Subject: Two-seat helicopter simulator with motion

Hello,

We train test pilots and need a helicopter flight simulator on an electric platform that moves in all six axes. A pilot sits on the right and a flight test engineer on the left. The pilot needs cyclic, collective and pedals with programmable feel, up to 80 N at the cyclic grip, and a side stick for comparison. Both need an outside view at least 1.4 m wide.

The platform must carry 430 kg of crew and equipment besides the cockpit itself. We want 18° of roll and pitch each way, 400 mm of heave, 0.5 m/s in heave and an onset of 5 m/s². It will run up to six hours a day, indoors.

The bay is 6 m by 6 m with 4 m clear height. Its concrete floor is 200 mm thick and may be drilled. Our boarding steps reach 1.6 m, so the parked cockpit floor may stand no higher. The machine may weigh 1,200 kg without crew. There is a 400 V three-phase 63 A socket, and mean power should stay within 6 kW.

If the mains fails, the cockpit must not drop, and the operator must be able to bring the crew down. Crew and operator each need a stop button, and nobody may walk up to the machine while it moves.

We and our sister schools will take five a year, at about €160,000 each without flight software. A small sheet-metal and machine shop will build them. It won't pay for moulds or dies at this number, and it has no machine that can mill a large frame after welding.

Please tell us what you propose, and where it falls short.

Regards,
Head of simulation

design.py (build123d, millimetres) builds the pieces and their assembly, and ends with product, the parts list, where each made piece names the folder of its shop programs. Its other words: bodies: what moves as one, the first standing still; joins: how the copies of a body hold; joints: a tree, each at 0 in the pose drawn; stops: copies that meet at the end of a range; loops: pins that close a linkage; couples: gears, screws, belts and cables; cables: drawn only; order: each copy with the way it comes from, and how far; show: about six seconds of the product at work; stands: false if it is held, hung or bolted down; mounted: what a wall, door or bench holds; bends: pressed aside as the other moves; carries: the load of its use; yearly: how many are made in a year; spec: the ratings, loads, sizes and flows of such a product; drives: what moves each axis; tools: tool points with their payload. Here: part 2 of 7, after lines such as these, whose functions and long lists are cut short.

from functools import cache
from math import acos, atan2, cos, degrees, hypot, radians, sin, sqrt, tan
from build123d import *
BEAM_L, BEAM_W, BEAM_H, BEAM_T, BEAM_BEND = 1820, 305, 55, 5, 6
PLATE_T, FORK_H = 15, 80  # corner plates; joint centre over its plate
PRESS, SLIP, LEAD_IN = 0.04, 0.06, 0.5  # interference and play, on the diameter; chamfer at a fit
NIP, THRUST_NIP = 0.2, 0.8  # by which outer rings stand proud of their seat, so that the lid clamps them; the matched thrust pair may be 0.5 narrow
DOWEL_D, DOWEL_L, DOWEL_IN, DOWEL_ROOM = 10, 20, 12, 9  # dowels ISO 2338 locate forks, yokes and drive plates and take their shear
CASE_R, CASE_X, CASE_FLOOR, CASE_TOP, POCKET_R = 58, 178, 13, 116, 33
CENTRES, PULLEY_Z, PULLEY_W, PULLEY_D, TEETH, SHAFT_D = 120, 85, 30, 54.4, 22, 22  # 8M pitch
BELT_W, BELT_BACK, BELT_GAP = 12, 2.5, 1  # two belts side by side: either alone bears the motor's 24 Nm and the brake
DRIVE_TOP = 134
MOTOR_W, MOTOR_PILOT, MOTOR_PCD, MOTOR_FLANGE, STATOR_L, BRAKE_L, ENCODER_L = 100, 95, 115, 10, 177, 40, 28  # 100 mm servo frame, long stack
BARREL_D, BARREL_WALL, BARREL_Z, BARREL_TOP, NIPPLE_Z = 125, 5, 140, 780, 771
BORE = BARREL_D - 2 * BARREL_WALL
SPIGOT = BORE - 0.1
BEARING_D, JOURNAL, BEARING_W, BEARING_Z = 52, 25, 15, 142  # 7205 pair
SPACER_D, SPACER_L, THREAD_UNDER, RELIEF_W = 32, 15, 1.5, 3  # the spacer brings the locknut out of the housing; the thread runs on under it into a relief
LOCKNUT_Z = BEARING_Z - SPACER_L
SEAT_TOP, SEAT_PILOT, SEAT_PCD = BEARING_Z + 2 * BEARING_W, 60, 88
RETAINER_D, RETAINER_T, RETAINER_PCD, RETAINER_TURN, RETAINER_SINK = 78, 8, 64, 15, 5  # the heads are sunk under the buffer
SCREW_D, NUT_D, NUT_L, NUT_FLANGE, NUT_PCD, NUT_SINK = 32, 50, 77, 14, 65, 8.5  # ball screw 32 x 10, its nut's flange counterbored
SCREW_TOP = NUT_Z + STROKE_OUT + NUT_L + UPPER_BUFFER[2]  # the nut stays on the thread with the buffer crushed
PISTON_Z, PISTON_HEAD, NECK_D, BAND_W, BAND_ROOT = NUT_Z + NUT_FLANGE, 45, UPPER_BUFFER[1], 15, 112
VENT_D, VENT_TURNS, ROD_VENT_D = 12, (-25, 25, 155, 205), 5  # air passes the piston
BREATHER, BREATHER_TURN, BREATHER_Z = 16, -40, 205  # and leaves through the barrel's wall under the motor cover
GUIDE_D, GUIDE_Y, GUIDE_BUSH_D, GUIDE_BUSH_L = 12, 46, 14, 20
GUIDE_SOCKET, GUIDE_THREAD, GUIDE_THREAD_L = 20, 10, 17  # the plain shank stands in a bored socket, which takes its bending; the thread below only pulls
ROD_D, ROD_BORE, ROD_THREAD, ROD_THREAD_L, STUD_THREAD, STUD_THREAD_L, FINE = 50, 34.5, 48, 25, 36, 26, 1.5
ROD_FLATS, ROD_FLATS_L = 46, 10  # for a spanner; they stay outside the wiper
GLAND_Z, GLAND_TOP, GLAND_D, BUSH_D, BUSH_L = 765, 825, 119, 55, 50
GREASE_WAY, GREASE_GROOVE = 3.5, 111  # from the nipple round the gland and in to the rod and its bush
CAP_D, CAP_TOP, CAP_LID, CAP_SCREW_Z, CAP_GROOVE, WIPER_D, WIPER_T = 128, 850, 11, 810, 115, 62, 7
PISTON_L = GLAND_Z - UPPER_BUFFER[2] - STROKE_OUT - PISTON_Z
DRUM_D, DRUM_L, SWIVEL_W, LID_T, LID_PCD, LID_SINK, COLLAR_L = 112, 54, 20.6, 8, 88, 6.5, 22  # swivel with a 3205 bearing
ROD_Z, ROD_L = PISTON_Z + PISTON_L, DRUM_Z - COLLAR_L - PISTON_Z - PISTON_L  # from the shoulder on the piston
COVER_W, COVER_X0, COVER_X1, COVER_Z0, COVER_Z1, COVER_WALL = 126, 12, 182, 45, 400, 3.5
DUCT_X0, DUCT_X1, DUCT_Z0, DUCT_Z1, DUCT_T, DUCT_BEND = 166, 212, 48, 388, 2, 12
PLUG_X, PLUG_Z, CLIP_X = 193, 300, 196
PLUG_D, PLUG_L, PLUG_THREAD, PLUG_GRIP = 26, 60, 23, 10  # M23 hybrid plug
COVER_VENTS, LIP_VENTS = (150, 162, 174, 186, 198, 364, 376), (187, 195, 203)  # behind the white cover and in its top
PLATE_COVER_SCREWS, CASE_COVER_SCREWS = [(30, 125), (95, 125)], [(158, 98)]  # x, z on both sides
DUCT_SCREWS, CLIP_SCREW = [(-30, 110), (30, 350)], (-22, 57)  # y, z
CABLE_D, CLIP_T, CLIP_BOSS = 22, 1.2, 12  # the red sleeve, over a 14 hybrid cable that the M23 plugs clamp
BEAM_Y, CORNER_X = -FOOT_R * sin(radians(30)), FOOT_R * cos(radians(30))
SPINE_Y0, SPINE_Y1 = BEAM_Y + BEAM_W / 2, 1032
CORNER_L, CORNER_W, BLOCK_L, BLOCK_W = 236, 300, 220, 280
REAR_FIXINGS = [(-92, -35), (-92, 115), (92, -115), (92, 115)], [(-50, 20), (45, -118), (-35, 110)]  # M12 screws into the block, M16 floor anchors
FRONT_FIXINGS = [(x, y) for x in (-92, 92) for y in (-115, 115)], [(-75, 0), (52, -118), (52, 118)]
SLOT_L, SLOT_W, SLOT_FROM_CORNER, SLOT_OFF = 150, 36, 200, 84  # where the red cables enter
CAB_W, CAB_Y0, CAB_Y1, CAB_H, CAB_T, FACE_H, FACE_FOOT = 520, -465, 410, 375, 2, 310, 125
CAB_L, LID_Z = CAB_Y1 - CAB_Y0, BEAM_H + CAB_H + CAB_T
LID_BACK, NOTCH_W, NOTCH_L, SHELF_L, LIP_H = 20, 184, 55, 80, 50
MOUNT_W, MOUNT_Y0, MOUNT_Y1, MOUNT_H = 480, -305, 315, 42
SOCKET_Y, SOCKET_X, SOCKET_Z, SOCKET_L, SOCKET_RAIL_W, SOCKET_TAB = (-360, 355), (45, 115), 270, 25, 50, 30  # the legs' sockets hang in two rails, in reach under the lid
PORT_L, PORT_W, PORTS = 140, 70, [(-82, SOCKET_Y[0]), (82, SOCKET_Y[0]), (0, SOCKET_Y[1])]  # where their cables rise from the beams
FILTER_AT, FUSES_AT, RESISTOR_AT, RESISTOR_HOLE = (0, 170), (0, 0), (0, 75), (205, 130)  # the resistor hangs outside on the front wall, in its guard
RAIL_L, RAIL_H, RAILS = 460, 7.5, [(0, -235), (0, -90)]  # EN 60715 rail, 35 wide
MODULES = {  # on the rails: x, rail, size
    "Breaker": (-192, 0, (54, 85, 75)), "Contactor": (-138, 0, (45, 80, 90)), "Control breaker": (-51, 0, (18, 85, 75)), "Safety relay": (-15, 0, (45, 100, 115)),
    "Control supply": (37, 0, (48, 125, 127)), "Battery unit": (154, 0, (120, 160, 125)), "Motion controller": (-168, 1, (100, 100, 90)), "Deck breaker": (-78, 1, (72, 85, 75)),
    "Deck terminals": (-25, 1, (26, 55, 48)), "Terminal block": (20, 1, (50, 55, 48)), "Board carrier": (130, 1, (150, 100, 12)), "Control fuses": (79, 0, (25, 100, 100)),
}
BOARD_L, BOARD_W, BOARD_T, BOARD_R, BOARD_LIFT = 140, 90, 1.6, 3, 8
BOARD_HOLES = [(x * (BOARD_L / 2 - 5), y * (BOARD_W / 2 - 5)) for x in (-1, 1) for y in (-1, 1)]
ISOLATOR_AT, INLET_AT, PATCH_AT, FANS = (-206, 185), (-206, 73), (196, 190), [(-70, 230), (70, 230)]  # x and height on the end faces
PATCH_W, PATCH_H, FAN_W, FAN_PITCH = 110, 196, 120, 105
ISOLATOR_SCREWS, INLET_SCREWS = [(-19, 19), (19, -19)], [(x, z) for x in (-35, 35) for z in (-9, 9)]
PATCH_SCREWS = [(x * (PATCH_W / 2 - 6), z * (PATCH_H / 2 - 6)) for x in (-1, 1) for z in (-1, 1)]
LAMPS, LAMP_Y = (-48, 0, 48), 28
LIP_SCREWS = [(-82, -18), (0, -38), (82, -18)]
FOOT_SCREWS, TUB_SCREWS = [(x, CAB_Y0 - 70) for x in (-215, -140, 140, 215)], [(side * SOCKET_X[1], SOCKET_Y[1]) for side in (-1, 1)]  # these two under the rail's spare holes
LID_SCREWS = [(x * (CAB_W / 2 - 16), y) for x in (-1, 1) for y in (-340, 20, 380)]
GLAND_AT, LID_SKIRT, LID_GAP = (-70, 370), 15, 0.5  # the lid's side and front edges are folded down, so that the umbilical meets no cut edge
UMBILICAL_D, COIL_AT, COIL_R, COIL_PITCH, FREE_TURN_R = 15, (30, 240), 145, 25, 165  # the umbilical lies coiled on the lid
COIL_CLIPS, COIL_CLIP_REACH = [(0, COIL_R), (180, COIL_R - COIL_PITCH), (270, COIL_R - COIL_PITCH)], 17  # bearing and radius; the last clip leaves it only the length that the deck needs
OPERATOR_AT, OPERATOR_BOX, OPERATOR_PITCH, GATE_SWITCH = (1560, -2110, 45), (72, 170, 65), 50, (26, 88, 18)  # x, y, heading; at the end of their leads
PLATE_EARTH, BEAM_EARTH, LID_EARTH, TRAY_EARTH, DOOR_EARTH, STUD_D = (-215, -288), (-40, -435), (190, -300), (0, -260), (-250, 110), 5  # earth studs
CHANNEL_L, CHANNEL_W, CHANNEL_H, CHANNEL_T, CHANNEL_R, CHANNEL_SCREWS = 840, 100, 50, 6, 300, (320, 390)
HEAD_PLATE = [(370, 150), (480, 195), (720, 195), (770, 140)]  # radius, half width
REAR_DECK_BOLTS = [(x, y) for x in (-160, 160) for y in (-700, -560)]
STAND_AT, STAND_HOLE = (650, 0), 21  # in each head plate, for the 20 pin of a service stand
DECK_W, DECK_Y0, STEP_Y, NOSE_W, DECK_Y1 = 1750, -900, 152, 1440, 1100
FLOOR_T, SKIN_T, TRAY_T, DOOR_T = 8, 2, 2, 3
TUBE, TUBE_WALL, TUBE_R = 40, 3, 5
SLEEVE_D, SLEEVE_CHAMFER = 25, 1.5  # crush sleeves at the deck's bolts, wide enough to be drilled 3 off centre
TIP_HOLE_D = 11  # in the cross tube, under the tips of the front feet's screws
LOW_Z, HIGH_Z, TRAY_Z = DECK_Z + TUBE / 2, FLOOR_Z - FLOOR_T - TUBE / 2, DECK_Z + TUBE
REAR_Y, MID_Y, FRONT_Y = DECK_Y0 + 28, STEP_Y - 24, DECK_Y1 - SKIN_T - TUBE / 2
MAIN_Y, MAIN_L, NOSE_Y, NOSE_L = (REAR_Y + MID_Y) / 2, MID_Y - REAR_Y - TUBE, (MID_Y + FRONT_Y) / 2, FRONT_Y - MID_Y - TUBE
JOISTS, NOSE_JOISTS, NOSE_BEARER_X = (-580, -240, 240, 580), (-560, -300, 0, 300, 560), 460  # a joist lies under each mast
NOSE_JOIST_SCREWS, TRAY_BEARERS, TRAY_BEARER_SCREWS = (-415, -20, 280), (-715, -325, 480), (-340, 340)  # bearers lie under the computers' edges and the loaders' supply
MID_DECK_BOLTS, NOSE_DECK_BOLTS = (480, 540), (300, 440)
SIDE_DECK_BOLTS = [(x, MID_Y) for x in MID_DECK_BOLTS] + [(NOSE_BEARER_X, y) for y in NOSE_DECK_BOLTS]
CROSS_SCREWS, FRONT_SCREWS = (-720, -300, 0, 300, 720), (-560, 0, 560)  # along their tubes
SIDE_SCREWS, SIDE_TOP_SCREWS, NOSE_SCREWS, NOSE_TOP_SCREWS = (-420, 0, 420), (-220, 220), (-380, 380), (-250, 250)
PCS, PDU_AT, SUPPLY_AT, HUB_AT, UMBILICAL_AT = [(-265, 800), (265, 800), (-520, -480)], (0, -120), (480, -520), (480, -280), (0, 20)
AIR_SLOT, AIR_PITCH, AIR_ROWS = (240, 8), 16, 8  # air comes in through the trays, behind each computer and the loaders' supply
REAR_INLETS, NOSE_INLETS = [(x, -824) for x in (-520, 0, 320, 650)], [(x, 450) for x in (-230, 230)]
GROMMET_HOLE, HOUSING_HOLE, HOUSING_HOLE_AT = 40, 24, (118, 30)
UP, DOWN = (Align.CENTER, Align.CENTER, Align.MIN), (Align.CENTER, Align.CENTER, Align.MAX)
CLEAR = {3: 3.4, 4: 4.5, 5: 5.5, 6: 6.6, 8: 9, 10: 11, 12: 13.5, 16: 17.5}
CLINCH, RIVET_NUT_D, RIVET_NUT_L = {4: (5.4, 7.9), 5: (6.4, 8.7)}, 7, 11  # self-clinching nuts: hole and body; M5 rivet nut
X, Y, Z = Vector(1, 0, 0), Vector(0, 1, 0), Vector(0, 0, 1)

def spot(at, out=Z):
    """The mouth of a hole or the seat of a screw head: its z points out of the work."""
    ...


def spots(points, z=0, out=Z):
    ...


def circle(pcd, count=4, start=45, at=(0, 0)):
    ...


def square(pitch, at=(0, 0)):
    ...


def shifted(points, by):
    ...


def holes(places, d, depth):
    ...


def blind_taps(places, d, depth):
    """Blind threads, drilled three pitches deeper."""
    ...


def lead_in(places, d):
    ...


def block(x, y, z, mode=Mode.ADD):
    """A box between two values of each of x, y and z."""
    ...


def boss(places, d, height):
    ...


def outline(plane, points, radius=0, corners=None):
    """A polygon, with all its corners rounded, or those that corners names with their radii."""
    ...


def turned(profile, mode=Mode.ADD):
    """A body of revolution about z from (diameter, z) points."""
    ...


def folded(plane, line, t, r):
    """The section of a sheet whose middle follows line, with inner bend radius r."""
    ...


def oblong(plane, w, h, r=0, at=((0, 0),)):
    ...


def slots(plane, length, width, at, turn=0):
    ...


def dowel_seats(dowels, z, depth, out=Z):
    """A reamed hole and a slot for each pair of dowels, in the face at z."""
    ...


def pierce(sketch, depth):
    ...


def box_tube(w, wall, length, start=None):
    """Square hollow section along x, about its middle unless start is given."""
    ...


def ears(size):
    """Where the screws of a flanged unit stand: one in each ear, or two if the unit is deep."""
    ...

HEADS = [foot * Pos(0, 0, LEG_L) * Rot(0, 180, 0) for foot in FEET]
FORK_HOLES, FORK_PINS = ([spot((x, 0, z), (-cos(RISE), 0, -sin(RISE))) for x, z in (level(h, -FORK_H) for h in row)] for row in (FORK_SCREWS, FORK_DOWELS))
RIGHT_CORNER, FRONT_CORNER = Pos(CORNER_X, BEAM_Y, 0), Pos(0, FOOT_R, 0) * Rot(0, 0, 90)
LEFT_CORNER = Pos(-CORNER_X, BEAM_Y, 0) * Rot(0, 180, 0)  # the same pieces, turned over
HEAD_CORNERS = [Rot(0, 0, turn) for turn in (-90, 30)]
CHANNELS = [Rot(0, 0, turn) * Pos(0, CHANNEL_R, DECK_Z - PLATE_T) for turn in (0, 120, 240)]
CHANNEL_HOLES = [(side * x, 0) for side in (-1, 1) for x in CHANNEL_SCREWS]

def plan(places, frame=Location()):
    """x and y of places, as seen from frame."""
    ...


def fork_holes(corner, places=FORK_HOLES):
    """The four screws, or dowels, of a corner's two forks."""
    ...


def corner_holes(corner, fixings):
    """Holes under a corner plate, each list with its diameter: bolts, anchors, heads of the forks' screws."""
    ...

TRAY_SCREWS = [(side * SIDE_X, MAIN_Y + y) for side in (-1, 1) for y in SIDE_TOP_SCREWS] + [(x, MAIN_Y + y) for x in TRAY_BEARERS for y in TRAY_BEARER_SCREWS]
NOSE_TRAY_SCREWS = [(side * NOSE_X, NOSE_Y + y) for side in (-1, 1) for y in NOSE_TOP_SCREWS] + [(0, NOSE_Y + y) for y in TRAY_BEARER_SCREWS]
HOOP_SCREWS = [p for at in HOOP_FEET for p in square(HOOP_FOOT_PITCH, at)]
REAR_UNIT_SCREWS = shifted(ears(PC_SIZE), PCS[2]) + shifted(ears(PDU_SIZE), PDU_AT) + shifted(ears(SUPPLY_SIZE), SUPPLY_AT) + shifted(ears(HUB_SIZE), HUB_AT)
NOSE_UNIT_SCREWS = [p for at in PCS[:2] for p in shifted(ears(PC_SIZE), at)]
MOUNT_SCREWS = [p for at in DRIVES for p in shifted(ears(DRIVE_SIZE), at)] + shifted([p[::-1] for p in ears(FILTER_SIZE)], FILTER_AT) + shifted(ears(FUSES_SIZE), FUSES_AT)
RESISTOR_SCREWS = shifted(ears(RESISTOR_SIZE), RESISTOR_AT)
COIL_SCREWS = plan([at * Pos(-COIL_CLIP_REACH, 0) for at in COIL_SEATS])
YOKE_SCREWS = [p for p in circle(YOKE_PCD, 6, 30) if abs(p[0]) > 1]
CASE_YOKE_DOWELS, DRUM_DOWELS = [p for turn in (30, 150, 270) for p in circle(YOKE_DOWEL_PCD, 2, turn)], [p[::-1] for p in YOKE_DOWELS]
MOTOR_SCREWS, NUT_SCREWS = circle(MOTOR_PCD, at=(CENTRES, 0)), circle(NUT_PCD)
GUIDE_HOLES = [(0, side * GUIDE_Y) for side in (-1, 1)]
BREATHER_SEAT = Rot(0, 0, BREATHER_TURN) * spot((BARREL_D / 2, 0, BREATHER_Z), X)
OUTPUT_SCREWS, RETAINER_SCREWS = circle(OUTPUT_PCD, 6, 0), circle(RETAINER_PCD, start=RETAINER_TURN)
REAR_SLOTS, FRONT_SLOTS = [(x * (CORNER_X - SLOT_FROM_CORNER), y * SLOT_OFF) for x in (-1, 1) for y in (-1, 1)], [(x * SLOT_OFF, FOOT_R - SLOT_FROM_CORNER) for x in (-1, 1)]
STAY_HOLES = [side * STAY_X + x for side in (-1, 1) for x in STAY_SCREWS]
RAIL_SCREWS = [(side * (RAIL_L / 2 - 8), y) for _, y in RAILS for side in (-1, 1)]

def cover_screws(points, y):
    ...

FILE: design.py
@cache
def make_bearing_housing():
    """Holds the thrust bearings and the guide rods' feet, and centres the barrel."""
    foot, pilot, rim = DRIVE_TOP - 6, SEAT_PILOT - SLIP, SEAT_TOP - THRUST_NIP
    with BuildPart() as part:
        turned([(45, foot), (pilot - 1, foot), (pilot, foot + 0.5), (pilot, DRIVE_TOP), (BARREL_D, DRIVE_TOP), (BARREL_D, BARREL_Z), (SPIGOT, BARREL_Z), (SPIGOT, SEAT_TOP - 1),
                (SPIGOT - 2, SEAT_TOP), (RETAINER_D + 2, SEAT_TOP), (RETAINER_D + 1, rim), (BEARING_D + 1, rim), (BEARING_D, rim - 0.5), (BEARING_D, BEARING_Z), (45, BEARING_Z)])
        blind_taps(spots(circle(SEAT_PCD), DRIVE_TOP, -Z), 8, 19)
        blind_taps(spots(RETAINER_SCREWS, rim), 5, 15)
        sockets = spots(GUIDE_HOLES, SEAT_TOP)
        holes(sockets, GUIDE_THREAD, SEAT_TOP - DRIVE_TOP)
        holes(sockets, GUIDE_D, GUIDE_SOCKET)
        lead_in(sockets, GUIDE_D)
    return part.part


@cache
def make_bearing_spacer():
    """Between the locknut and the thrust bearings' inner rings."""
    bore, c = JOURNAL + SLIP, LEAD_IN
    with BuildPart() as part:
        turned([(bore + 2 * c, 0), (SPACER_D, 0), (SPACER_D, SPACER_L), (bore + 2 * c, SPACER_L), (bore, SPACER_L - c), (bore, c)])
    return part.part


@cache
def make_retainer():
    """Clamps the outer rings."""
    with BuildPart() as part:
        turned([(45, 0), (RETAINER_D, 0), (RETAINER_D, RETAINER_T - 0.5), (RETAINER_D - 1, RETAINER_T), (34, RETAINER_T), (34, 2), (45, 2)])
        holes(spots(RETAINER_SCREWS, RETAINER_T), CLEAR[5], RETAINER_T)
        holes(spots(RETAINER_SCREWS, RETAINER_T), 10, RETAINER_SINK)
    return part.part


def keyseat(z):
    """For a key DIN 6885 A 6 x 6 x 20, on the +x side of a shaft."""
    extrude(slots(Plane.YZ.offset(SHAFT_D / 2 - 3.5), 20, 6, [(0, z)], 90), 6, mode=Mode.SUBTRACT)


KEY_Z = PULLEY_Z + 17


@cache
def make_key():
    with BuildPart() as part:
        extrude(slots(Plane.YZ.offset(SHAFT_D / 2 - 3.5), 20, 6, [(0, 0)], 90), 6)
    return part.part


@cache
def make_ball_screw():
    relief, root = LOCKNUT_Z + THREAD_UNDER, JOURNAL - 2.4
    with BuildPart() as part:
        turned([(0, PULLEY_Z), (SHAFT_D, PULLEY_Z), (SHAFT_D, PULLEY_Z + PULLEY_W), (JOURNAL, PULLEY_Z + PULLEY_W), (JOURNAL, relief), (root, relief), (root, relief + RELIEF_W),
                (JOURNAL, relief + RELIEF_W), (JOURNAL, SEAT_TOP), (SCREW_D, SEAT_TOP), (SCREW_D, SCREW_TOP - 2), (SCREW_D - 4, SCREW_TOP), (0, SCREW_TOP)])
        keyseat(KEY_Z)
    return part.part


@cache
def make_ball_nut():
    with BuildPart() as part:
        with BuildSketch():
            Circle(41)
            Rectangle(82, 62, mode=Mode.INTERSECT)
        extrude(amount=NUT_FLANGE)
        Cylinder((NUT_D - SLIP) / 2, NUT_L, align=UP)
        holes([Pos(0, 0, NUT_L)], SCREW_D + 0.1, NUT_L)
        holes(spots(NUT_SCREWS, 0, -Z), CLEAR[8], NUT_FLANGE)
        holes(spots(NUT_SCREWS, 0, -Z), 14, NUT_SINK)
    return part.part


@cache
def make_locknut():
    with BuildPart() as part:
        turned([(JOURNAL, 0), (32, 0), (38, 2), (38, 7), (JOURNAL, 7)])
        with PolarLocations(19, 4):
            Box(4, 5, 7, align=UP, mode=Mode.SUBTRACT)
    return part.part


@cache
def make_motor():
    """Servo motor: flange, stator, brake, encoder cap and an angled socket. Its face is at z = 0."""
    with BuildPart() as part:
        extrude(oblong(Plane.XY, MOTOR_W, MOTOR_W, 6), MOTOR_FLANGE)
        with BuildSketch(Plane.XY.offset(MOTOR_FLANGE)) as stator:
            Rectangle(MOTOR_W, MOTOR_W)
            chamfer(stator.vertices(), 29)
        extrude(amount=STATOR_L)
        boss([Pos(0, 0, MOTOR_FLANGE + STATOR_L)], 96, BRAKE_L)
        boss([Pos(0, 0, MOTOR_FLANGE + STATOR_L + BRAKE_L)], 84, ENCODER_L)
        Cylinder((MOTOR_PILOT - SLIP) / 2, 3, align=DOWN)
        block((40, PLUG_X - CENTRES), (-12, 12), (PLUG_Z - DRIVE_TOP + 14, PLUG_Z - DRIVE_TOP + 38))
        boss([Pos(PLUG_X - CENTRES, 0, PLUG_Z - DRIVE_TOP)], PLUG_THREAD, PLUG_GRIP + 2)
        boss([Pos(PLUG_X - CENTRES, 0, PLUG_Z - DRIVE_TOP + PLUG_GRIP + 2)], PLUG_D, 30)
        holes([spot((0, 0, -3), -Z)], SHAFT_D + 0.1, 143)
        holes(spots(circle(MOTOR_PCD), MOTOR_FLANGE), CLEAR[8], MOTOR_FLANGE)
    return part.part


@cache
def make_motor_shaft():
    with BuildPart() as part:
        boss([Pos(0, 0, -45)], SHAFT_D, 185)
        keyseat(KEY_Z - DRIVE_TOP)
    return part.part


@cache
def make_motor_plug():
    """On each end of a leg's cable."""
    with BuildPart() as part:
        turned([(0, 0), (PLUG_THREAD, 0), (PLUG_THREAD, -PLUG_GRIP), (PLUG_D, -PLUG_GRIP), (PLUG_D, 12), (PLUG_D - 3, 12), (PLUG_D - 3, PLUG_L), (0, PLUG_L)])
        holes([Pos(0, 0, PLUG_L)], 14, 10)
    return part.part


@cache
def make_pulley(flanged):
    """The motor's pulley has no flanges, so that the belts slide onto it."""
    with BuildPart() as part:
        with BuildSketch(Plane.XY.offset(1.5)):
            Circle(PULLEY_D / 2)
            with PolarLocations(PULLEY_D / 2 - 0.8, TEETH):
                Circle(2.6, mode=Mode.SUBTRACT)
        extrude(amount=PULLEY_W - 3)
        boss([Pos(), Pos(0, 0, PULLEY_W - 1.5)], PULLEY_D + 5 if flanged else PULLEY_D - 5, 1.5)
        holes([Pos(0, 0, PULLEY_W)], SHAFT_D, PULLEY_W)
        block((0, SHAFT_D / 2 + 2.8), (-3, 3), (0, PULLEY_W), Mode.SUBTRACT)
        holes([spot((PULLEY_D / 2, 0, KEY_Z - PULLEY_Z), X)], 5, PULLEY_D / 2)
    return part.part


@cache
def make_belt():
    back = PULLEY_D + 2 * BELT_BACK
    with BuildPart() as part:
        extrude(slots(Plane.XY, CENTRES + back, back, [(CENTRES / 2, 0)]), BELT_W / 2, both=True)
        pierce(slots(Plane.XY, CENTRES + PULLEY_D, PULLEY_D, [(CENTRES / 2, 0)]), BELT_W)
    return part.part


# ================================================================ leg: cylinder
BAND_Z = (PISTON_HEAD - BAND_W) / 2


@cache
def make_piston():
    """Carries the ball nut and the rod, slides on the guide rods and meets the upper buffer."""
    d, seat = BORE - 1, NUT_L - NUT_FLANGE + 2
    with BuildPart() as part:
        turned([(NUT_D + 1, 0), (d - 2, 0), (d, 1), (d, BAND_Z), (BAND_ROOT, BAND_Z), (BAND_ROOT, BAND_Z + BAND_W), (d, BAND_Z + BAND_W), (d, PISTON_HEAD - 1), (d - 2, PISTON_HEAD),
                (NECK_D, PISTON_HEAD), (NECK_D, PISTON_L - 1), (NECK_D - 2, PISTON_L), (ROD_THREAD, PISTON_L), (ROD_THREAD, seat), (NUT_D, seat), (NUT_D, 0.5)])
        blind_taps(spots(NUT_SCREWS, 0, -Z), 8, 22)
        holes(spots(GUIDE_HOLES, 0, -Z), GUIDE_BUSH_D, PISTON_HEAD)
        holes([Rot(0, 0, turn) * spot((GUIDE_Y, 0, 0), -Z) for turn in VENT_TURNS], VENT_D, PISTON_HEAD)
        holes([spot((NECK_D / 2, 0, seat - ROD_VENT_D / 2 - 0.5), X)], ROD_VENT_D, NECK_D / 2)
    return part.part


@cache
def make_rod():
    """Hollow over the ball screw; z = 0 is the shoulder on the piston."""
    d = ROD_D - 0.04
    with BuildPart() as part:
        turned([(ROD_BORE, -ROD_THREAD_L), (ROD_THREAD - 2, -ROD_THREAD_L), (ROD_THREAD, 1 - ROD_THREAD_L), (ROD_THREAD, -3), (ROD_THREAD - 2.4, -3), (ROD_THREAD - 2.4, 0), (d, 0),
                (d, ROD_L - 2), (d - 2, ROD_L), (STUD_THREAD, ROD_L), (STUD_THREAD, ROD_L - STUD_THREAD_L - 4), (ROD_BORE, ROD_L - STUD_THREAD_L - 4)])
        for side in (-1, 1):
            block((-ROD_D / 2, ROD_D / 2), (side * ROD_FLATS / 2, side * ROD_D), (ROD_L - ROD_FLATS_L, ROD_L), Mode.SUBTRACT)
    return part.part


@cache
def make_guide_rod():
    """Its plain shank is bedded in retaining compound in the bearing housing, and passes a reamed hole in the gland."""
    foot = GUIDE_SOCKET + GUIDE_THREAD_L
    with BuildPart() as part:
        boss([Pos(0, 0, -GUIDE_SOCKET)], GUIDE_D - 0.02, GLAND_TOP - 6 - SEAT_TOP + GUIDE_SOCKET)
        boss([Pos(0, 0, -foot)], GUIDE_THREAD, GLAND_TOP + 12 - SEAT_TOP + foot)
        hexagon(GLAND_TOP + 12 - SEAT_TOP, 5, -6, Mode.SUBTRACT)
    return part.part


@cache
def make_barrel():
    with BuildPart() as part:
        turned([(BORE, 0), (BARREL_D, 0), (BARREL_D, BARREL_TOP - BARREL_Z), (BORE, BARREL_TOP - BARREL_Z)])
        holes([spot((BARREL_D / 2, 0, NIPPLE_Z - BARREL_Z), X)], 6, 2 * BARREL_WALL)
        holes([Pos(0, 0, -BARREL_Z) * BREATHER_SEAT], BREATHER, 2 * BARREL_WALL)
    return part.part


@cache
def make_grease_nipple():
    with BuildPart() as part:
        turned([(0, -5), (6, -5), (6, 0), (9, 0), (9, 5), (4, 7), (4, 13), (6.5, 15), (6.5, 17), (3, 19), (0, 19)])
    return part.part


@cache
def make_breather():
    with BuildPart() as part:
        turned([(12, -BARREL_WALL), (BREATHER - 1, -BARREL_WALL), (BREATHER + PRESS, 0.5 - BARREL_WALL), (BREATHER + PRESS, 0),
                (19, 0), (19, 5), (16, 12), (0, 12), (0, 10), (12, 10)])
    return part.part


@cache
def make_gland():
    """Closes the barrel, carries the rod's bush and is drawn down by the guide rods."""
    bore = ROD_D + 1
    with BuildPart() as part:
        turned([(bore, GLAND_Z), (SPIGOT - 2, GLAND_Z), (SPIGOT, GLAND_Z + 1), (SPIGOT, NIPPLE_Z - 2), (GREASE_GROOVE, NIPPLE_Z - 2), (GREASE_GROOVE, NIPPLE_Z + 2),
                (SPIGOT, NIPPLE_Z + 2), (SPIGOT, BARREL_TOP), (GLAND_D, BARREL_TOP), (GLAND_D, CAP_SCREW_Z - 3), (CAP_GROOVE, CAP_SCREW_Z - 3),
                (CAP_GROOVE, CAP_SCREW_Z + 3), (GLAND_D, CAP_SCREW_Z + 3), (GLAND_D, GLAND_TOP - 1), (GLAND_D - 2, GLAND_TOP), (BUSH_D + 1, GLAND_TOP), (BUSH_D, GLAND_TOP - 0.5),
                (BUSH_D, GLAND_TOP - BUSH_L), (bore, GLAND_TOP - BUSH_L)])
        holes(spots(GUIDE_HOLES, GLAND_TOP), GUIDE_D, GLAND_TOP - GLAND_Z)
        holes([spot((SPIGOT / 2, 0, NIPPLE_Z), X)], GREASE_WAY, SPIGOT / 2)
    return part.part


CAP_SCREWS = [Rot(0, 0, 30 + 60 * k) * spot((CAP_GROOVE / 2 + 6, 0, CAP_SCREW_Z), X) for k in range(6)]


@cache
def make_nose_cap():
    bore, roof = GLAND_D + 0.15, CAP_TOP - CAP_LID
    with BuildPart() as part:
        turned([(bore + 1, BARREL_TOP), (CAP_D - 1, BARREL_TOP), (CAP_D, BARREL_TOP + 0.5), (CAP_D, CAP_TOP - 1.5), (CAP_D - 3, CAP_TOP), (WIPER_D + 1, CAP_TOP), (WIPER_D, CAP_TOP - 0.5),
                (WIPER_D, CAP_TOP - WIPER_T), (ROD_D + 2, CAP_TOP - WIPER_T), (ROD_D + 2, roof), (bore, roof), (bore, BARREL_TOP + 0.5)])
        holes([at * Pos(0, 0, 1) for at in CAP_SCREWS], 4, 8)
    return part.part


@cache
def make_swivel_stud():
    """Screws into the rod."""
    end, top, face = -COLLAR_L - STUD_THREAD_L, SWIVEL_W + 10, -COLLAR_L
    with BuildPart() as part:
        turned([(0, end), (STUD_THREAD - 2, end), (STUD_THREAD, end + 1), (STUD_THREAD, face - 3), (STUD_THREAD - 2.4, face - 3), (STUD_THREAD - 2.4, face), (48, face), (48, -LID_T - 2),
                (46, -LID_T - 1), (32, -LID_T - 1), (32, 0), (JOURNAL, 0), (JOURNAL, SWIVEL_W - 3.5), (JOURNAL - 2.4, SWIVEL_W - 3.5), (JOURNAL - 2.4, SWIVEL_W - 0.5), (JOURNAL, SWIVEL_W - 0.5),
                (JOURNAL, top - 1), (JOURNAL - 2, top), (0, top)])
        holes([spot((24, 0, face + 6), X)], 6.2, 9)  # for a pin spanner
    return part.part


@cache
def make_swivel_housing():
    with BuildPart() as part:
        turned([(BEARING_D + 1, NIP), (DRUM_D - 1, NIP), (DRUM_D, NIP + 0.5), (DRUM_D, DRUM_L - 12), (DRUM_D - 8, DRUM_L), (0, DRUM_L), (0, SWIVEL_W + 12), (45, SWIVEL_W + 12), (45, SWIVEL_W),
                (BEARING_D, SWIVEL_W), (BEARING_D, NIP + 0.5)])
        blind_taps(spots([p[::-1] for p in YOKE_SCREWS], DRUM_L), 8, 15)
        dowel_seats(DRUM_DOWELS, DRUM_L, DOWEL_ROOM)
        holes(spots(circle(LID_PCD), DRUM_L), CLEAR[6], DRUM_L)
        holes(spots(circle(LID_PCD), DRUM_L), 11, LID_SINK)
    return part.part


@cache
def make_swivel_lid():
    with BuildPart() as part:
        turned([(33, -LID_T), (DRUM_D - 6, -LID_T), (DRUM_D, 3 - LID_T), (DRUM_D, 0), (45, 0), (45, -2), (33, -2)])
        holes(spots(circle(LID_PCD)), 6, LID_T)
    return part.part


@cache
def make_motor_cover():
    """Black hood over the motor, with a rounded rim and a sunk panel on top and on each side; it hugs the barrel, and a louvred lip closes the white channel's top."""
    half, inner = COVER_W / 2, CASE_R + 0.3
    side = [(COVER_X0, 105), (70, COVER_Z0), (COVER_X1, COVER_Z0), (COVER_X1, COVER_Z1), (COVER_X0, COVER_Z1)]
    with BuildPart() as part:
        extrude(outline(Plane.XZ, side, corners={0: 20, 1: 30}), half, both=True)
        fillet(part.edges().filter_by(Axis.Z).group_by(Axis.X)[-1], 10)
        fillet(part.faces().sort_by(Axis.Z)[-1].edges().filter_by(lambda e: e.center().X > COVER_X0 + 1), 6)
        pierce(oblong(Plane.XY.offset(COVER_Z1), 90, 94, 12, [(CENTRES, 0)]), 1.5)
        extrude(oblong(Plane.XY, 2 * (COVER_X1 - COVER_WALL), 2 * inner, 7), COVER_Z1 - COVER_WALL - 1, mode=Mode.SUBTRACT)
        Cylinder(BARREL_D / 2 + 0.5, 2 * COVER_Z1, align=UP, mode=Mode.SUBTRACT)
        for y in (-half, half):
            panel = [(48, 190), (100, 148), (160, 148), (160, 380), (48, 380)]
            pierce(outline(Plane.XZ.offset(y), panel, corners={0: 45, 1: 45, 2: 10, 3: 10, 4: 10}), 2)
        pierce(oblong(Plane.YZ.offset(COVER_X1), 32, 126, 4, [(0, PLUG_Z - 16)]), 2 * COVER_WALL)
        pierce(slots(Plane.YZ.offset(COVER_X1), 70, 6, [(0, z) for z in COVER_VENTS]), 2 * COVER_WALL)
        lip, reach = Plane.XY.offset(DUCT_Z1 - COVER_WALL), DUCT_X1 - DUCT_T - 0.3
        extrude(outline(lip, [(COVER_X1 - COVER_WALL, -half), (reach, -half), (reach, half), (COVER_X1 - COVER_WALL, half)], corners={1: DUCT_BEND, 2: DUCT_BEND}), COVER_WALL)
        pierce(slots(lip, 100, 5, [(x, 0) for x in LIP_VENTS], 90), COVER_WALL)
        posts = [spot((COVER_X1, y, z), X) for y, z in DUCT_SCREWS]
        boss(posts, 12, DUCT_X1 - DUCT_T - COVER_X1)
        holes([at * Pos(0, 0, DUCT_X1 - DUCT_T - COVER_X1) for at in posts], 3.3, 16)
        boss([spot((COVER_X1, *CLIP_SCREW), -X)], 11, CLIP_BOSS)
        holes([spot((COVER_X1, *CLIP_SCREW), X)], 3.3, CLIP_BOSS)
        holes(cover_screws(PLATE_COVER_SCREWS + CASE_COVER_SCREWS, half), CLEAR[5], half - CASE_R)
    return part.part


@cache
def make_cable_clip():
    """Takes the loop's pull off the motor's plug."""
    y, z = CLIP_SCREW
    with BuildPart() as part:
        boss([Pos(CLIP_X, 0, z - 6)], CABLE_D + 2 * CLIP_T, 12)
        block((COVER_X1, COVER_X1 + 2 * CLIP_T), (y - 7, 0), (z - 6, z + 6))
        holes([Pos(CLIP_X, 0, z + 6)], CABLE_D, 12)
        holes([spot((COVER_X1, y, z), -X)], CLEAR[4], 2 * CLIP_T)
    return part.part


@cache
def make_cable_cover():
    """White channel over the motor's plug and cable."""
    x, y = DUCT_X1 - DUCT_T / 2, (COVER_W + DUCT_T) / 2 + 0.3
    with BuildPart() as part:
        extrude(folded(Plane.XY.offset(DUCT_Z0), [(DUCT_X0, -y), (x, -y), (x, y), (DUCT_X0, y)], DUCT_T, DUCT_BEND), DUCT_Z1 - DUCT_Z0)
        holes([spot((DUCT_X1, y, z), X) for y, z in DUCT_SCREWS], CLEAR[4], DUCT_T)
    return part.part


# ================================================================ base frame
def beam_section(plane):
    y, z = (BEAM_W - BEAM_T) / 2, BEAM_H - BEAM_T / 2
    return folded(plane, [(-y, 0), (-y, z), (y, z), (y, 0)], BEAM_T, BEAM_BEND)


@cache
def make_rear_beam():
    def top(points):
        return spots(shifted(points, (0, -BEAM_Y)), BEAM_H)

    with BuildPart() as part:
        extrude(beam_section(Plane.YZ), BEAM_L / 2, both=True)
        for points, d in corner_holes(RIGHT_CORNER, REAR_FIXINGS) + corner_holes(LEFT_CORNER, REAR_FIXINGS):
            holes(top(points), d, BEAM_T)
        pierce(slots(Plane.XY.offset(BEAM_H), SLOT_L, SLOT_W, REAR_SLOTS), BEAM_T)
        pierce(slots(Plane.XY.offset(BEAM_H), PORTS[1][0] - PORTS[0][0] + PORT_L + 16, PORT_W + 16, [(0, SOCKET_Y[0] - BEAM_Y)]), BEAM_T)
        holes(top(FOOT_SCREWS), 5, BEAM_T)
        holes(top([BEAM_EARTH]), STUD_D, BEAM_T)
    return part.part


@cache
def make_spine_beam():
    with BuildPart() as part:
        extrude(beam_section(Plane.XZ.offset(-SPINE_Y1)), SPINE_Y1 - SPINE_Y0)
        for points, d in corner_holes(FRONT_CORNER, FRONT_FIXINGS):
            holes(spots(points, BEAM_H), d, BEAM_T)
        pierce(slots(Plane.XY.offset(BEAM_H), SLOT_L, SLOT_W, FRONT_SLOTS, 90), BEAM_T)
        pierce(slots(Plane.XY.offset(BEAM_H), PORT_L + 16, PORT_W + 16, PORTS[2:]), BEAM_T)
        holes(spots(TUB_SCREWS, BEAM_H), 5, BEAM_T)
    return part.part


@cache
def make_edging(length, width, thick):
    """Rubber edge protector round a cable slot; z = 0 is the sheet's top."""
    with BuildPart() as part:
        extrude(slots(Plane.XY.offset(-thick - 2), length, width, [(0, 0)]), thick + 4)
        for z in (0, -thick - 2):
            extrude(slots(Plane.XY.offset(z), length + 4, width + 4, [(0, 0)]), 2)
        pierce(slots(Plane.XY, length - 5, width - 5, [(0, 0)]), thick + 4)
    return part.part


@cache
def make_beam_end():
    x, y = BEAM_W / 2 - BEAM_T, BEAM_H - BEAM_T
    with BuildPart() as part:
        extrude(outline(Plane.XY, [(-x, 0), (x, 0), (x, y), (-x, y)], corners={2: BEAM_BEND, 3: BEAM_BEND}), BEAM_T)
    return part.part


def corner_plate(corner, bolts, anchors):
    with BuildPart() as part:
        extrude(oblong(Plane.XY, CORNER_L, CORNER_W, 12), PLATE_T / 2, both=True)
        holes(spots(bolts + fork_holes(corner), PLATE_T / 2), CLEAR[12], PLATE_T)
        holes(spots(anchors, PLATE_T / 2), CLEAR[16], PLATE_T)
        dowel_seats(fork_holes(corner, FORK_PINS), PLATE_T / 2, PLATE_T)
    return part.part


def anchor_block(corner, bolts, anchors):
    """Fills the beam under a corner and leads the legs' load into the floor."""
    high = BEAM_H - BEAM_T
    with BuildPart() as part:
        Box(BLOCK_L, BLOCK_W, high)
        for points, d in ((bolts, 12), (anchors, CLEAR[16]), (fork_holes(corner), 22)):
            holes(spots(points, high / 2), d, high)
    return part.part


@cache
def make_rear_corner_plate():
    return corner_plate(RIGHT_CORNER, *REAR_FIXINGS)


@cache
def make_front_corner_plate():
    return corner_plate(FRONT_CORNER, *FRONT_FIXINGS)


@cache
def make_rear_anchor_block():
    return anchor_block(RIGHT_CORNER, *REAR_FIXINGS)


@cache
def make_front_anchor_block():
    return anchor_block(FRONT_CORNER, *FRONT_FIXINGS)


# ================================================================ upper frame
def on_head_plate(corner, places):
    return [p for p in plan(places, corner) if p[0] > HEAD_PLATE[0][0] and abs(p[1]) < HEAD_PLATE[1][1]]


def head_fork_holes(corner, places=FORK_HOLES):
    """The four screws, or dowels, of a head plate's two forks."""
    return on_head_plate(corner, [head * at for head in HEADS for at in places])


def head_plate_taps(corner, deck_bolts):
    return on_head_plate(corner, [at * Pos(*p) for at in CHANNELS for p in CHANNEL_HOLES] + [Pos(*p) for p in deck_bolts])


def head_plate(corner, deck_bolts):
    with BuildPart() as part:
        extrude(outline(Plane.XY, [(r, -w) for r, w in HEAD_PLATE] + HEAD_PLATE[::-1], 20), PLATE_T / 2, both=True)
        holes(spots(head_fork_holes(corner), PLATE_T / 2), CLEAR[12], PLATE_T)
        dowel_seats(head_fork_holes(corner, FORK_PINS), PLATE_T / 2, PLATE_T)
        holes(spots(head_plate_taps(corner, deck_bolts), PLATE_T / 2), 12, PLATE_T)
        holes(spots([STAND_AT], PLATE_T / 2), STAND_HOLE, PLATE_T)
    return part.part


@cache
def make_rear_head_plate():
    return head_plate(HEAD_CORNERS[0], REAR_DECK_BOLTS)


@cache
def make_side_head_plate():
    return head_plate(HEAD_CORNERS[1], SIDE_DECK_BOLTS)


@cache
def make_frame_channel():
    y = (CHANNEL_W - CHANNEL_T) / 2
    with BuildPart() as part:
        extrude(folded(Plane.YZ, [(-y, -CHANNEL_H), (-y, -CHANNEL_T / 2), (y, -CHANNEL_T / 2), (y, -CHANNEL_H)], CHANNEL_T, 8), CHANNEL_L / 2, both=True)
        holes(spots(CHANNEL_HOLES), CLEAR[12], CHANNEL_T)
    return part.part

# ================================================================ cabinet; x and y as in the product, z from the beam's top
def on_face(points, at, y, out):
    return [spot((at[0] + x, y, at[1] + z), out) for x, z in points]


FAN_SCREWS = square(FAN_PITCH)
FACE_NUTS = shifted(ISOLATOR_SCREWS, ISOLATOR_AT) + shifted(INLET_SCREWS, INLET_AT) + shifted(PATCH_SCREWS, PATCH_AT) + shifted(LIP_SCREWS, (0, FACE_H))


@cache
def make_cabinet_tub():
    x, z0, z1 = (CAB_W - CAB_T) / 2, CAB_T / 2, CAB_H - CAB_T / 2
    with BuildPart() as part:
        extrude(folded(Plane.XZ.offset(-CAB_Y1), [(24 - x, z1), (-x, z1), (-x, z0), (x, z0), (x, z1), (x - 24, z1)], CAB_T, CAB_T), CAB_L)
        pierce(slots(Plane.XY, PORT_L, PORT_W, PORTS), CAB_T)
        holes(spots([*TUB_SCREWS, BEAM_EARTH], CAB_T), CLEAR[5], CAB_T)
        holes(spots(LID_SCREWS, CAB_H), CLINCH[5][0], CAB_T)
    return part.part


@cache
def make_socket_rail():
    """Welded between the tub's walls by a tab at each end."""
    x, y, z = CAB_W / 2 - 1.5 * CAB_T, SOCKET_RAIL_W / 2, CAB_T / 2
    with BuildPart() as part:
        extrude(folded(Plane.YZ, [(-y, z), (y - z, z), (y - z, 22)], CAB_T, CAB_T), x - 5 * CAB_T, both=True)
        extrude(folded(Plane.XZ.offset(y), [(-x, SOCKET_TAB), (-x, z), (x, z), (x, SOCKET_TAB)], CAB_T, CAB_T), 5 * CAB_T - SOCKET_RAIL_W)
        holes(spots([(side * at, 0) for side in (-1, 1) for at in SOCKET_X], CAB_T), 25.2, CAB_T)
    return part.part


@cache
def make_cabinet_face():
    y, plane = CAB_Y0 - CAB_T / 2, Plane.XZ.offset(-CAB_Y0)
    with BuildPart() as part:
        extrude(folded(Plane.YZ, [(CAB_Y0 - FACE_FOOT, CAB_T / 2), (y, CAB_T / 2), (y, FACE_H)], CAB_T, CAB_T), CAB_W / 2, both=True)
        holes(spots(FOOT_SCREWS, CAB_T), CLEAR[5], CAB_T)
        pierce(oblong(plane, PATCH_W - 26, PATCH_H - 26, 3, [PATCH_AT]), CAB_T)
        pierce(slots(plane, 44, 4, [(PATCH_AT[0] + 9 * k, 58) for k in range(-6, 6)], 90), CAB_T)
        holes(on_face([(0, 0)], ISOLATOR_AT, CAB_Y0, Y), 41, CAB_T)
        holes(on_face([(0, 0)], INLET_AT, CAB_Y0, Y), 25, CAB_T)
        holes(on_face(FACE_NUTS, (0, 0), CAB_Y0, Y), CLINCH[4][0], CAB_T)
    return part.part


@cache
def make_cabinet_end():
    """Front wall, with the grilles that the fans blow out through, and the resistor's fixings."""
    with BuildPart() as part:
        extrude(oblong(Plane.XY, CAB_W, CAB_H, 2 * CAB_T, [(0, CAB_H / 2)]), CAB_T)
        for k in range(-5, 6):
            pierce(slots(Plane.XY, round(2 * sqrt(56**2 - (9 * k) ** 2)), 5, shifted(FANS, (0, 9 * k))), CAB_T)
        holes(spots([p for at in FANS for p in shifted(FAN_SCREWS, at)], CAB_T), CLEAR[4], CAB_T)
        holes(spots(RESISTOR_SCREWS, CAB_T), CLINCH[5][0], CAB_T)
        holes(spots([RESISTOR_HOLE], CAB_T), HOUSING_HOLE, CAB_T)
    return part.part


@cache
def make_cabinet_lid():
    x, y0, y1, notch = CAB_W / 2 + LID_GAP + CAB_T / 2, CAB_Y0 + LID_BACK, CAB_Y1 + 2.5 * CAB_T, NOTCH_W / 2
    z, hem, relief = CAB_T / 2, CAB_T - LID_SKIRT, 2 * CAB_T
    bay = [(-notch, y0), (15 - notch, y0 + NOTCH_L), (notch - 15, y0 + NOTCH_L), (notch, y0)]
    with BuildPart() as part:
        extrude(folded(Plane.XZ.offset(relief - y1), [(-x, hem), (-x, z), (x, z), (x, hem)], CAB_T, CAB_T), y1 - relief - y0)
        extrude(folded(Plane.YZ, [(0, z), (y1, z), (y1, hem)], CAB_T, CAB_T), x - relief, both=True)
        pierce(outline(Plane.XY, bay, corners={1: 20, 2: 20}), CAB_T)
        holes(spots(LID_SCREWS, CAB_T), CLEAR[5], CAB_T)
        holes(spots([GLAND_AT], CAB_T), 25.2, CAB_T)
        holes(spots([LID_EARTH], CAB_T), STUD_D, CAB_T)
        holes(spots(COIL_SCREWS, CAB_T), CLINCH[5][0], CAB_T)
    return part.part


@cache
def make_umbilical_clip():
    """Holds the umbilical, which runs along y, down on the lid."""
    outside = UMBILICAL_D + 2 * CLIP_T
    with BuildPart() as part:
        boss([spot((0, -6, outside / 2), Y)], outside, 12)
        block((-COIL_CLIP_REACH - 7, 0), (-6, 6), (0, 2 * CLIP_T))
        holes([spot((0, 6, outside / 2), Y)], UMBILICAL_D, 12)
        holes([Pos(-COIL_CLIP_REACH, 0, 2 * CLIP_T)], CLEAR[5], 2 * CLIP_T)
    return part.part


@cache
def make_lamp_shelf():
    """Black shelf in the air gap under the lid, with the three lamps; z from the top of the cabinet's face."""
    y0, y1, z = CAB_Y0 - 1.5 * CAB_T, CAB_Y0 + SHELF_L, 1.5 * CAB_T
    with BuildPart() as part:
        extrude(folded(Plane.YZ, [(y0, -LIP_H), (y0, z), (CAB_Y0 + 10, z)], CAB_T, CAB_T), NOTCH_W / 2, both=True)
        extrude(folded(Plane.YZ, [(CAB_Y0 + 3, z), (y1, z), (y1, CAB_H - FACE_H - 3)], CAB_T, CAB_T), CAB_W / 2 - 5, both=True)
        holes(spots([(x, CAB_Y0 + LAMP_Y) for x in LAMPS], 2 * CAB_T), 22.3, CAB_T)  # IEC 60947 22 mm pilot devices
        holes(on_face(LIP_SCREWS, (0, 0), CAB_Y0 - CAB_T, Y), CLEAR[4], CAB_T)
        pierce(slots(Plane.XZ.offset(-y1), 130, 4, [(x, z) for x in (-170, 170) for z in (20, 32, 44)]), CAB_T)
    return part.part


@cache
def make_mounting_plate():
    x, z = (MOUNT_W - CAB_T) / 2, MOUNT_H - CAB_T / 2
    with BuildPart() as part:
        extrude(folded(Plane.XZ.offset(-MOUNT_Y1), [(-x, CAB_T), (-x, z), (x, z), (x, CAB_T)], CAB_T, CAB_T), MOUNT_Y1 - MOUNT_Y0)
        holes(spots(MOUNT_SCREWS + RAIL_SCREWS, MOUNT_H), CLINCH[5][0], CAB_T)
        holes(spots([PLATE_EARTH], MOUNT_H), STUD_D, CAB_T)
    return part.part


@cache
def make_brake_board():
    """Six brake outputs with fast clamps, switched by the drives or by the lowering key."""
    with BuildPart() as part:
        extrude(oblong(Plane.XY, BOARD_L, BOARD_W, BOARD_R), BOARD_T)
        holes(spots(BOARD_HOLES, BOARD_T), 3.2, BOARD_T)
    return part.part


EAR_T = 3


@cache
def make_flanged_unit(size, fins=0):
    """A bought box with a mounting ear at each end."""
    with BuildPart() as part:
        extrude(oblong(Plane.XY, size[0], size[1], 3), size[2])
        Box(size[0] + 34, min(size[1] - 8, 120 + 2 * ears(size)[-1][1]), EAR_T, align=UP)
        holes(spots(ears(size), EAR_T), CLEAR[5], EAR_T)
        if fins:
            pierce(oblong(Plane.XZ.offset(size[1] / 2), size[0] / fins / 2, size[2] * 0.7, 0, [((k + 0.5 - fins / 2) * size[0] * 0.9 / fins, size[2] / 2) for k in range(fins)]), 5)
    return part.part


@cache
def make_earth_lug():
    with BuildPart() as part:
        extrude(slots(Plane.XY, 22, 11, [(0, -5.5)], 90), 1)
        boss([spot((0, -9, 3.5), -Y)], 7, 12)
        holes([Pos(0, 0, 1)], 5.3, 1)
    return part.part


@cache
def make_din_rail():
    with BuildPart() as part:
        extrude(folded(Plane.YZ, [(-17.5, 7), (-13, 7), (-13, 0.5), (13, 0.5), (13, 7), (17.5, 7)], 1, 0.8), RAIL_L / 2, both=True)
        holes(spots([(x, 0) for x, _ in RAIL_SCREWS[:2]], 1), CLEAR[5], 1)
    return part.part


@cache
def make_rail_module(name):
    """A bought module that clips on the rail; z = 0 is the rail's top."""
    w, d, h = MODULES[name][2]
    with BuildPart() as part:
        block((-w / 2, w / 2), (-d / 2, d / 2), (0, h))
        for side in (-1, 1):
            catch = [(17.5, 0), (17.5, -1), (16.9, -1), (17.5, -4), (19, -4), (19, 0)]
            extrude(outline(Plane.YZ, [(side * y, z) for y, z in catch]), w / 2, both=True)
        if name == "Board carrier":
            boss(spots(BOARD_HOLES, h), 6, BOARD_LIFT)
            holes(spots(BOARD_HOLES, h + BOARD_LIFT), 3, BOARD_LIFT)
        else:
            block((-w / 2, w / 2), (-d / 5, d / 5), (h, h + 8))
    return part.part


@cache
def make_motor_socket():
    """M23 bulkhead connector, mouth down."""
    with BuildPart() as part:
        turned([(0, -SOCKET_L), (PLUG_THREAD, -SOCKET_L), (PLUG_THREAD, PLUG_GRIP + 2 - SOCKET_L), (PLUG_D, PLUG_GRIP + 2 - SOCKET_L), (PLUG_D, -2), (34, -2), (34, 0), (25, 0), (25, 16), (0, 16)])
    return part.part


@cache
def make_operator_box():
    """Stays with the operator, outside the deck's reach: stop button, reset button and a lowering key that must be held.."""
    with BuildPart() as part:
        extrude(oblong(Plane.XY, *OPERATOR_BOX[:2], 8), OPERATOR_BOX[2])
        fillet(part.faces().sort_by(Axis.Z)[-1].edges(), 4)
        boss(spots([(0, 0), (0, OPERATOR_PITCH)], OPERATOR_BOX[2]), 29, 12)
        extrude(slots(Plane.XY.offset(OPERATOR_BOX[2] + 12), 24, 3, [(0, OPERATOR_PITCH)]), 22)
        holes([Pos(0, -OPERATOR_PITCH, OPERATOR_BOX[2])], 22, 40)
        boss([spot((0, OPERATOR_BOX[1] / 2, 20), Y)], 22, 20)
    return part.part


@cache
def make_isolator():
    with BuildPart() as part:
        extrude(oblong(Plane.XY, 50, 50, 4), 4)
        Cylinder(20, 60, align=DOWN)
        holes([Pos(0, 0, 4)], 8.1, 20)
        holes(spots(ISOLATOR_SCREWS, 4), CLEAR[4], 4)
    return part.part


@cache
def make_isolator_knob():
    with BuildPart() as part:
        boss([Pos(0, 0, -16)], 8, 20)
        boss([Pos(0, 0, 4.2)], 36, 8)
        boss([Pos(0, 0, 3)], 8, 2)
        extrude(slots(Plane.XY.offset(12), 40, 10, [(0, -2)], 90), 16)
    return part.part


@cache
def make_mains_inlet():
    with BuildPart() as part:
        extrude(oblong(Plane.XY, 85, 32, 5), 4)
        turned([(0, -20), (24, -20), (24, 4), (27, 4), (27, 22), (18, 32), (0, 32)])
        holes(spots(INLET_SCREWS, 4), CLEAR[4], 4)
    return part.part


@cache
def make_patch_panel():
    with BuildPart() as part:
        extrude(oblong(Plane.XY, PATCH_W, PATCH_H, 4), 3)
        Box(PATCH_W - 30, PATCH_H - 30, 25, align=DOWN)
        rows = [28 * (k - 2.5) for k in range(6)]
        extrude(oblong(Plane.XY.offset(3), 16, 14, 0, [(-32, y) for y in rows]), -12, mode=Mode.SUBTRACT)
        boss(spots([(16, y) for y in rows], 3), 16, 12)
        holes(spots([(16, y) for y in rows], 15), 10, 9)
        holes(spots(PATCH_SCREWS, 3), CLEAR[4], 3)
    return part.part


@cache
def make_fan(width=FAN_W, depth=25, pitch=FAN_PITCH, screw=4):
    hub, rim = round(width / 5.5), width / 2 - 3
    with BuildPart() as part:
        extrude(oblong(Plane.XY, width, width, 6), -depth)
        holes([Pos()], 2 * rim, depth)
        Cylinder(hub, depth, align=DOWN)
        with PolarLocations((hub + rim - 1) / 2, 7):
            with Locations(Pos(0, 0, -depth / 2) * Rot(50, 0, 0)):
                Box(rim - hub + 3, width / 5, 1.5)
        holes(spots(square(pitch)), screw, depth)
    return part.part


@cache
def make_panel_device(hole, head, high, deep):
    """Lamp, button or switch that is fixed in a round panel hole by its own nut."""
    with BuildPart() as part:
        turned([(0, -deep), (hole, -deep), (hole, 0), (head, 0), (head, high * 0.6), (head * 0.75, high), (0, high)])
    return part.part


# ================================================================ deck
def deck_tube(length, top=(), side=(), bottom=(), through=(), tips=()):
    """Skeleton tube along x with holes for the crush sleeves, and for rivet nuts and screws' tips in its +z, +y and -z walls.
    The latter are drilled in the welded skeleton, spotted through the floors, trays, skins and hinge."""
    nuts = [spot(X * x + out * TUBE / 2, out) for places, out in ((top, Z), (side, Y), (bottom, -Z)) for x in places]
    with BuildPart() as part:
        box_tube(TUBE, TUBE_WALL, length)
        if nuts:
            holes(nuts, RIVET_NUT_D, TUBE_WALL)
        if through:
            holes(spots([(x, 0) for x in through], TUBE / 2), SLEEVE_D, TUBE)
        if tips:
            holes(spots(tips, TUBE / 2), TIP_HOLE_D, TUBE_WALL)
    return part.part


@cache
def make_cross_tube():
    tips = [(x, y - MID_Y) for x, y in HOOP_SCREWS if abs(y - MID_Y) < TUBE / 2]
    return deck_tube(DECK_W - 2 * SKIN_T, top=CROSS_SCREWS, bottom=STAY_HOLES, tips=tips)


@cache
def make_main_bearer():
    return deck_tube(DECK_W - 2 * SKIN_T, through=[side * x for side in (-1, 1) for x in MID_DECK_BOLTS])


@cache
def make_front_tube():
    return deck_tube(NOSE_W - 2 * SKIN_T, top=FRONT_SCREWS[::2], side=FRONT_SCREWS)


@cache
def make_side_tube():
    return deck_tube(MAIN_L, top=SIDE_TOP_SCREWS, side=SIDE_SCREWS)


@cache
def make_nose_tube():
    return deck_tube(NOSE_L, top=NOSE_TOP_SCREWS, side=NOSE_SCREWS)


@cache
def make_rear_bearer():
    return deck_tube(MAIN_L, through=[y - MAIN_Y for _, y in REAR_DECK_BOLTS[:2]])


@cache
def make_nose_bearer():
    return deck_tube(NOSE_L, through=[y - NOSE_Y for y in NOSE_DECK_BOLTS])


@cache
def make_crush_sleeve():
    """Welded through a bearer in its chamfers and dressed flush, so that a deck bolt tightens on solid steel.
    It goes in as a plug, and is drilled in the welded skeleton, spotted from the bolted upper frame."""
    d, c = SLEEVE_D - SLIP, SLEEVE_CHAMFER
    with BuildPart() as part:
        turned([(CLEAR[12], 0), (d - 2 * c, 0), (d, c), (d, TUBE - c), (d - 2 * c, TUBE), (CLEAR[12], TUBE)])
    return part.part


@cache
def make_joist():
    return deck_tube(MAIN_L)


@cache
def make_nose_joist():
    return deck_tube(NOSE_L, top=NOSE_JOIST_SCREWS)


@cache
def make_rear_tray_bearer():
    return deck_tube(MAIN_L, top=TRAY_BEARER_SCREWS)


@cache
def make_nose_tray_bearer():
    return deck_tube(NOSE_L, top=TRAY_BEARER_SCREWS)


@cache
def make_deck_post():
    return deck_tube(HIGH_Z - LOW_Z - TUBE)


def air_inlets(fields):
    pierce(slots(Plane.XY, *AIR_SLOT, [(x, y + AIR_PITCH * k) for x, y in fields for k in range(AIR_ROWS)]), TRAY_T)


@cache
def make_rear_tray():
    """Equipment floor inside the box."""
    with BuildPart() as part:
        extrude(oblong(Plane.XY, DECK_W - 12, MAIN_L - 16, 5, [(0, MAIN_Y)]), TRAY_T)
        holes(spots(REAR_DECK_BOLTS, TRAY_T), CLEAR[12], TRAY_T)
        holes(spots(TRAY_SCREWS, TRAY_T), CLEAR[5], TRAY_T)
        holes(spots([TRAY_EARTH], TRAY_T), STUD_D, TRAY_T)
        holes(spots(REAR_UNIT_SCREWS, TRAY_T), CLINCH[5][0], TRAY_T)
        holes(spots([UMBILICAL_AT], TRAY_T), 25.2, TRAY_T)
        air_inlets(REAR_INLETS)
    return part.part


@cache
def make_nose_tray():
    with BuildPart() as part:
        extrude(oblong(Plane.XY, NOSE_W - 12, NOSE_L - 16, 5, [(0, NOSE_Y)]), TRAY_T)
        holes(spots([(side * NOSE_BEARER_X, y) for side in (-1, 1) for y in NOSE_DECK_BOLTS], TRAY_T), CLEAR[12], TRAY_T)
        holes(spots(NOSE_TRAY_SCREWS, TRAY_T), CLEAR[5], TRAY_T)
        holes(spots(NOSE_UNIT_SCREWS, TRAY_T), CLINCH[5][0], TRAY_T)
        air_inlets(NOSE_INLETS)
    return part.part
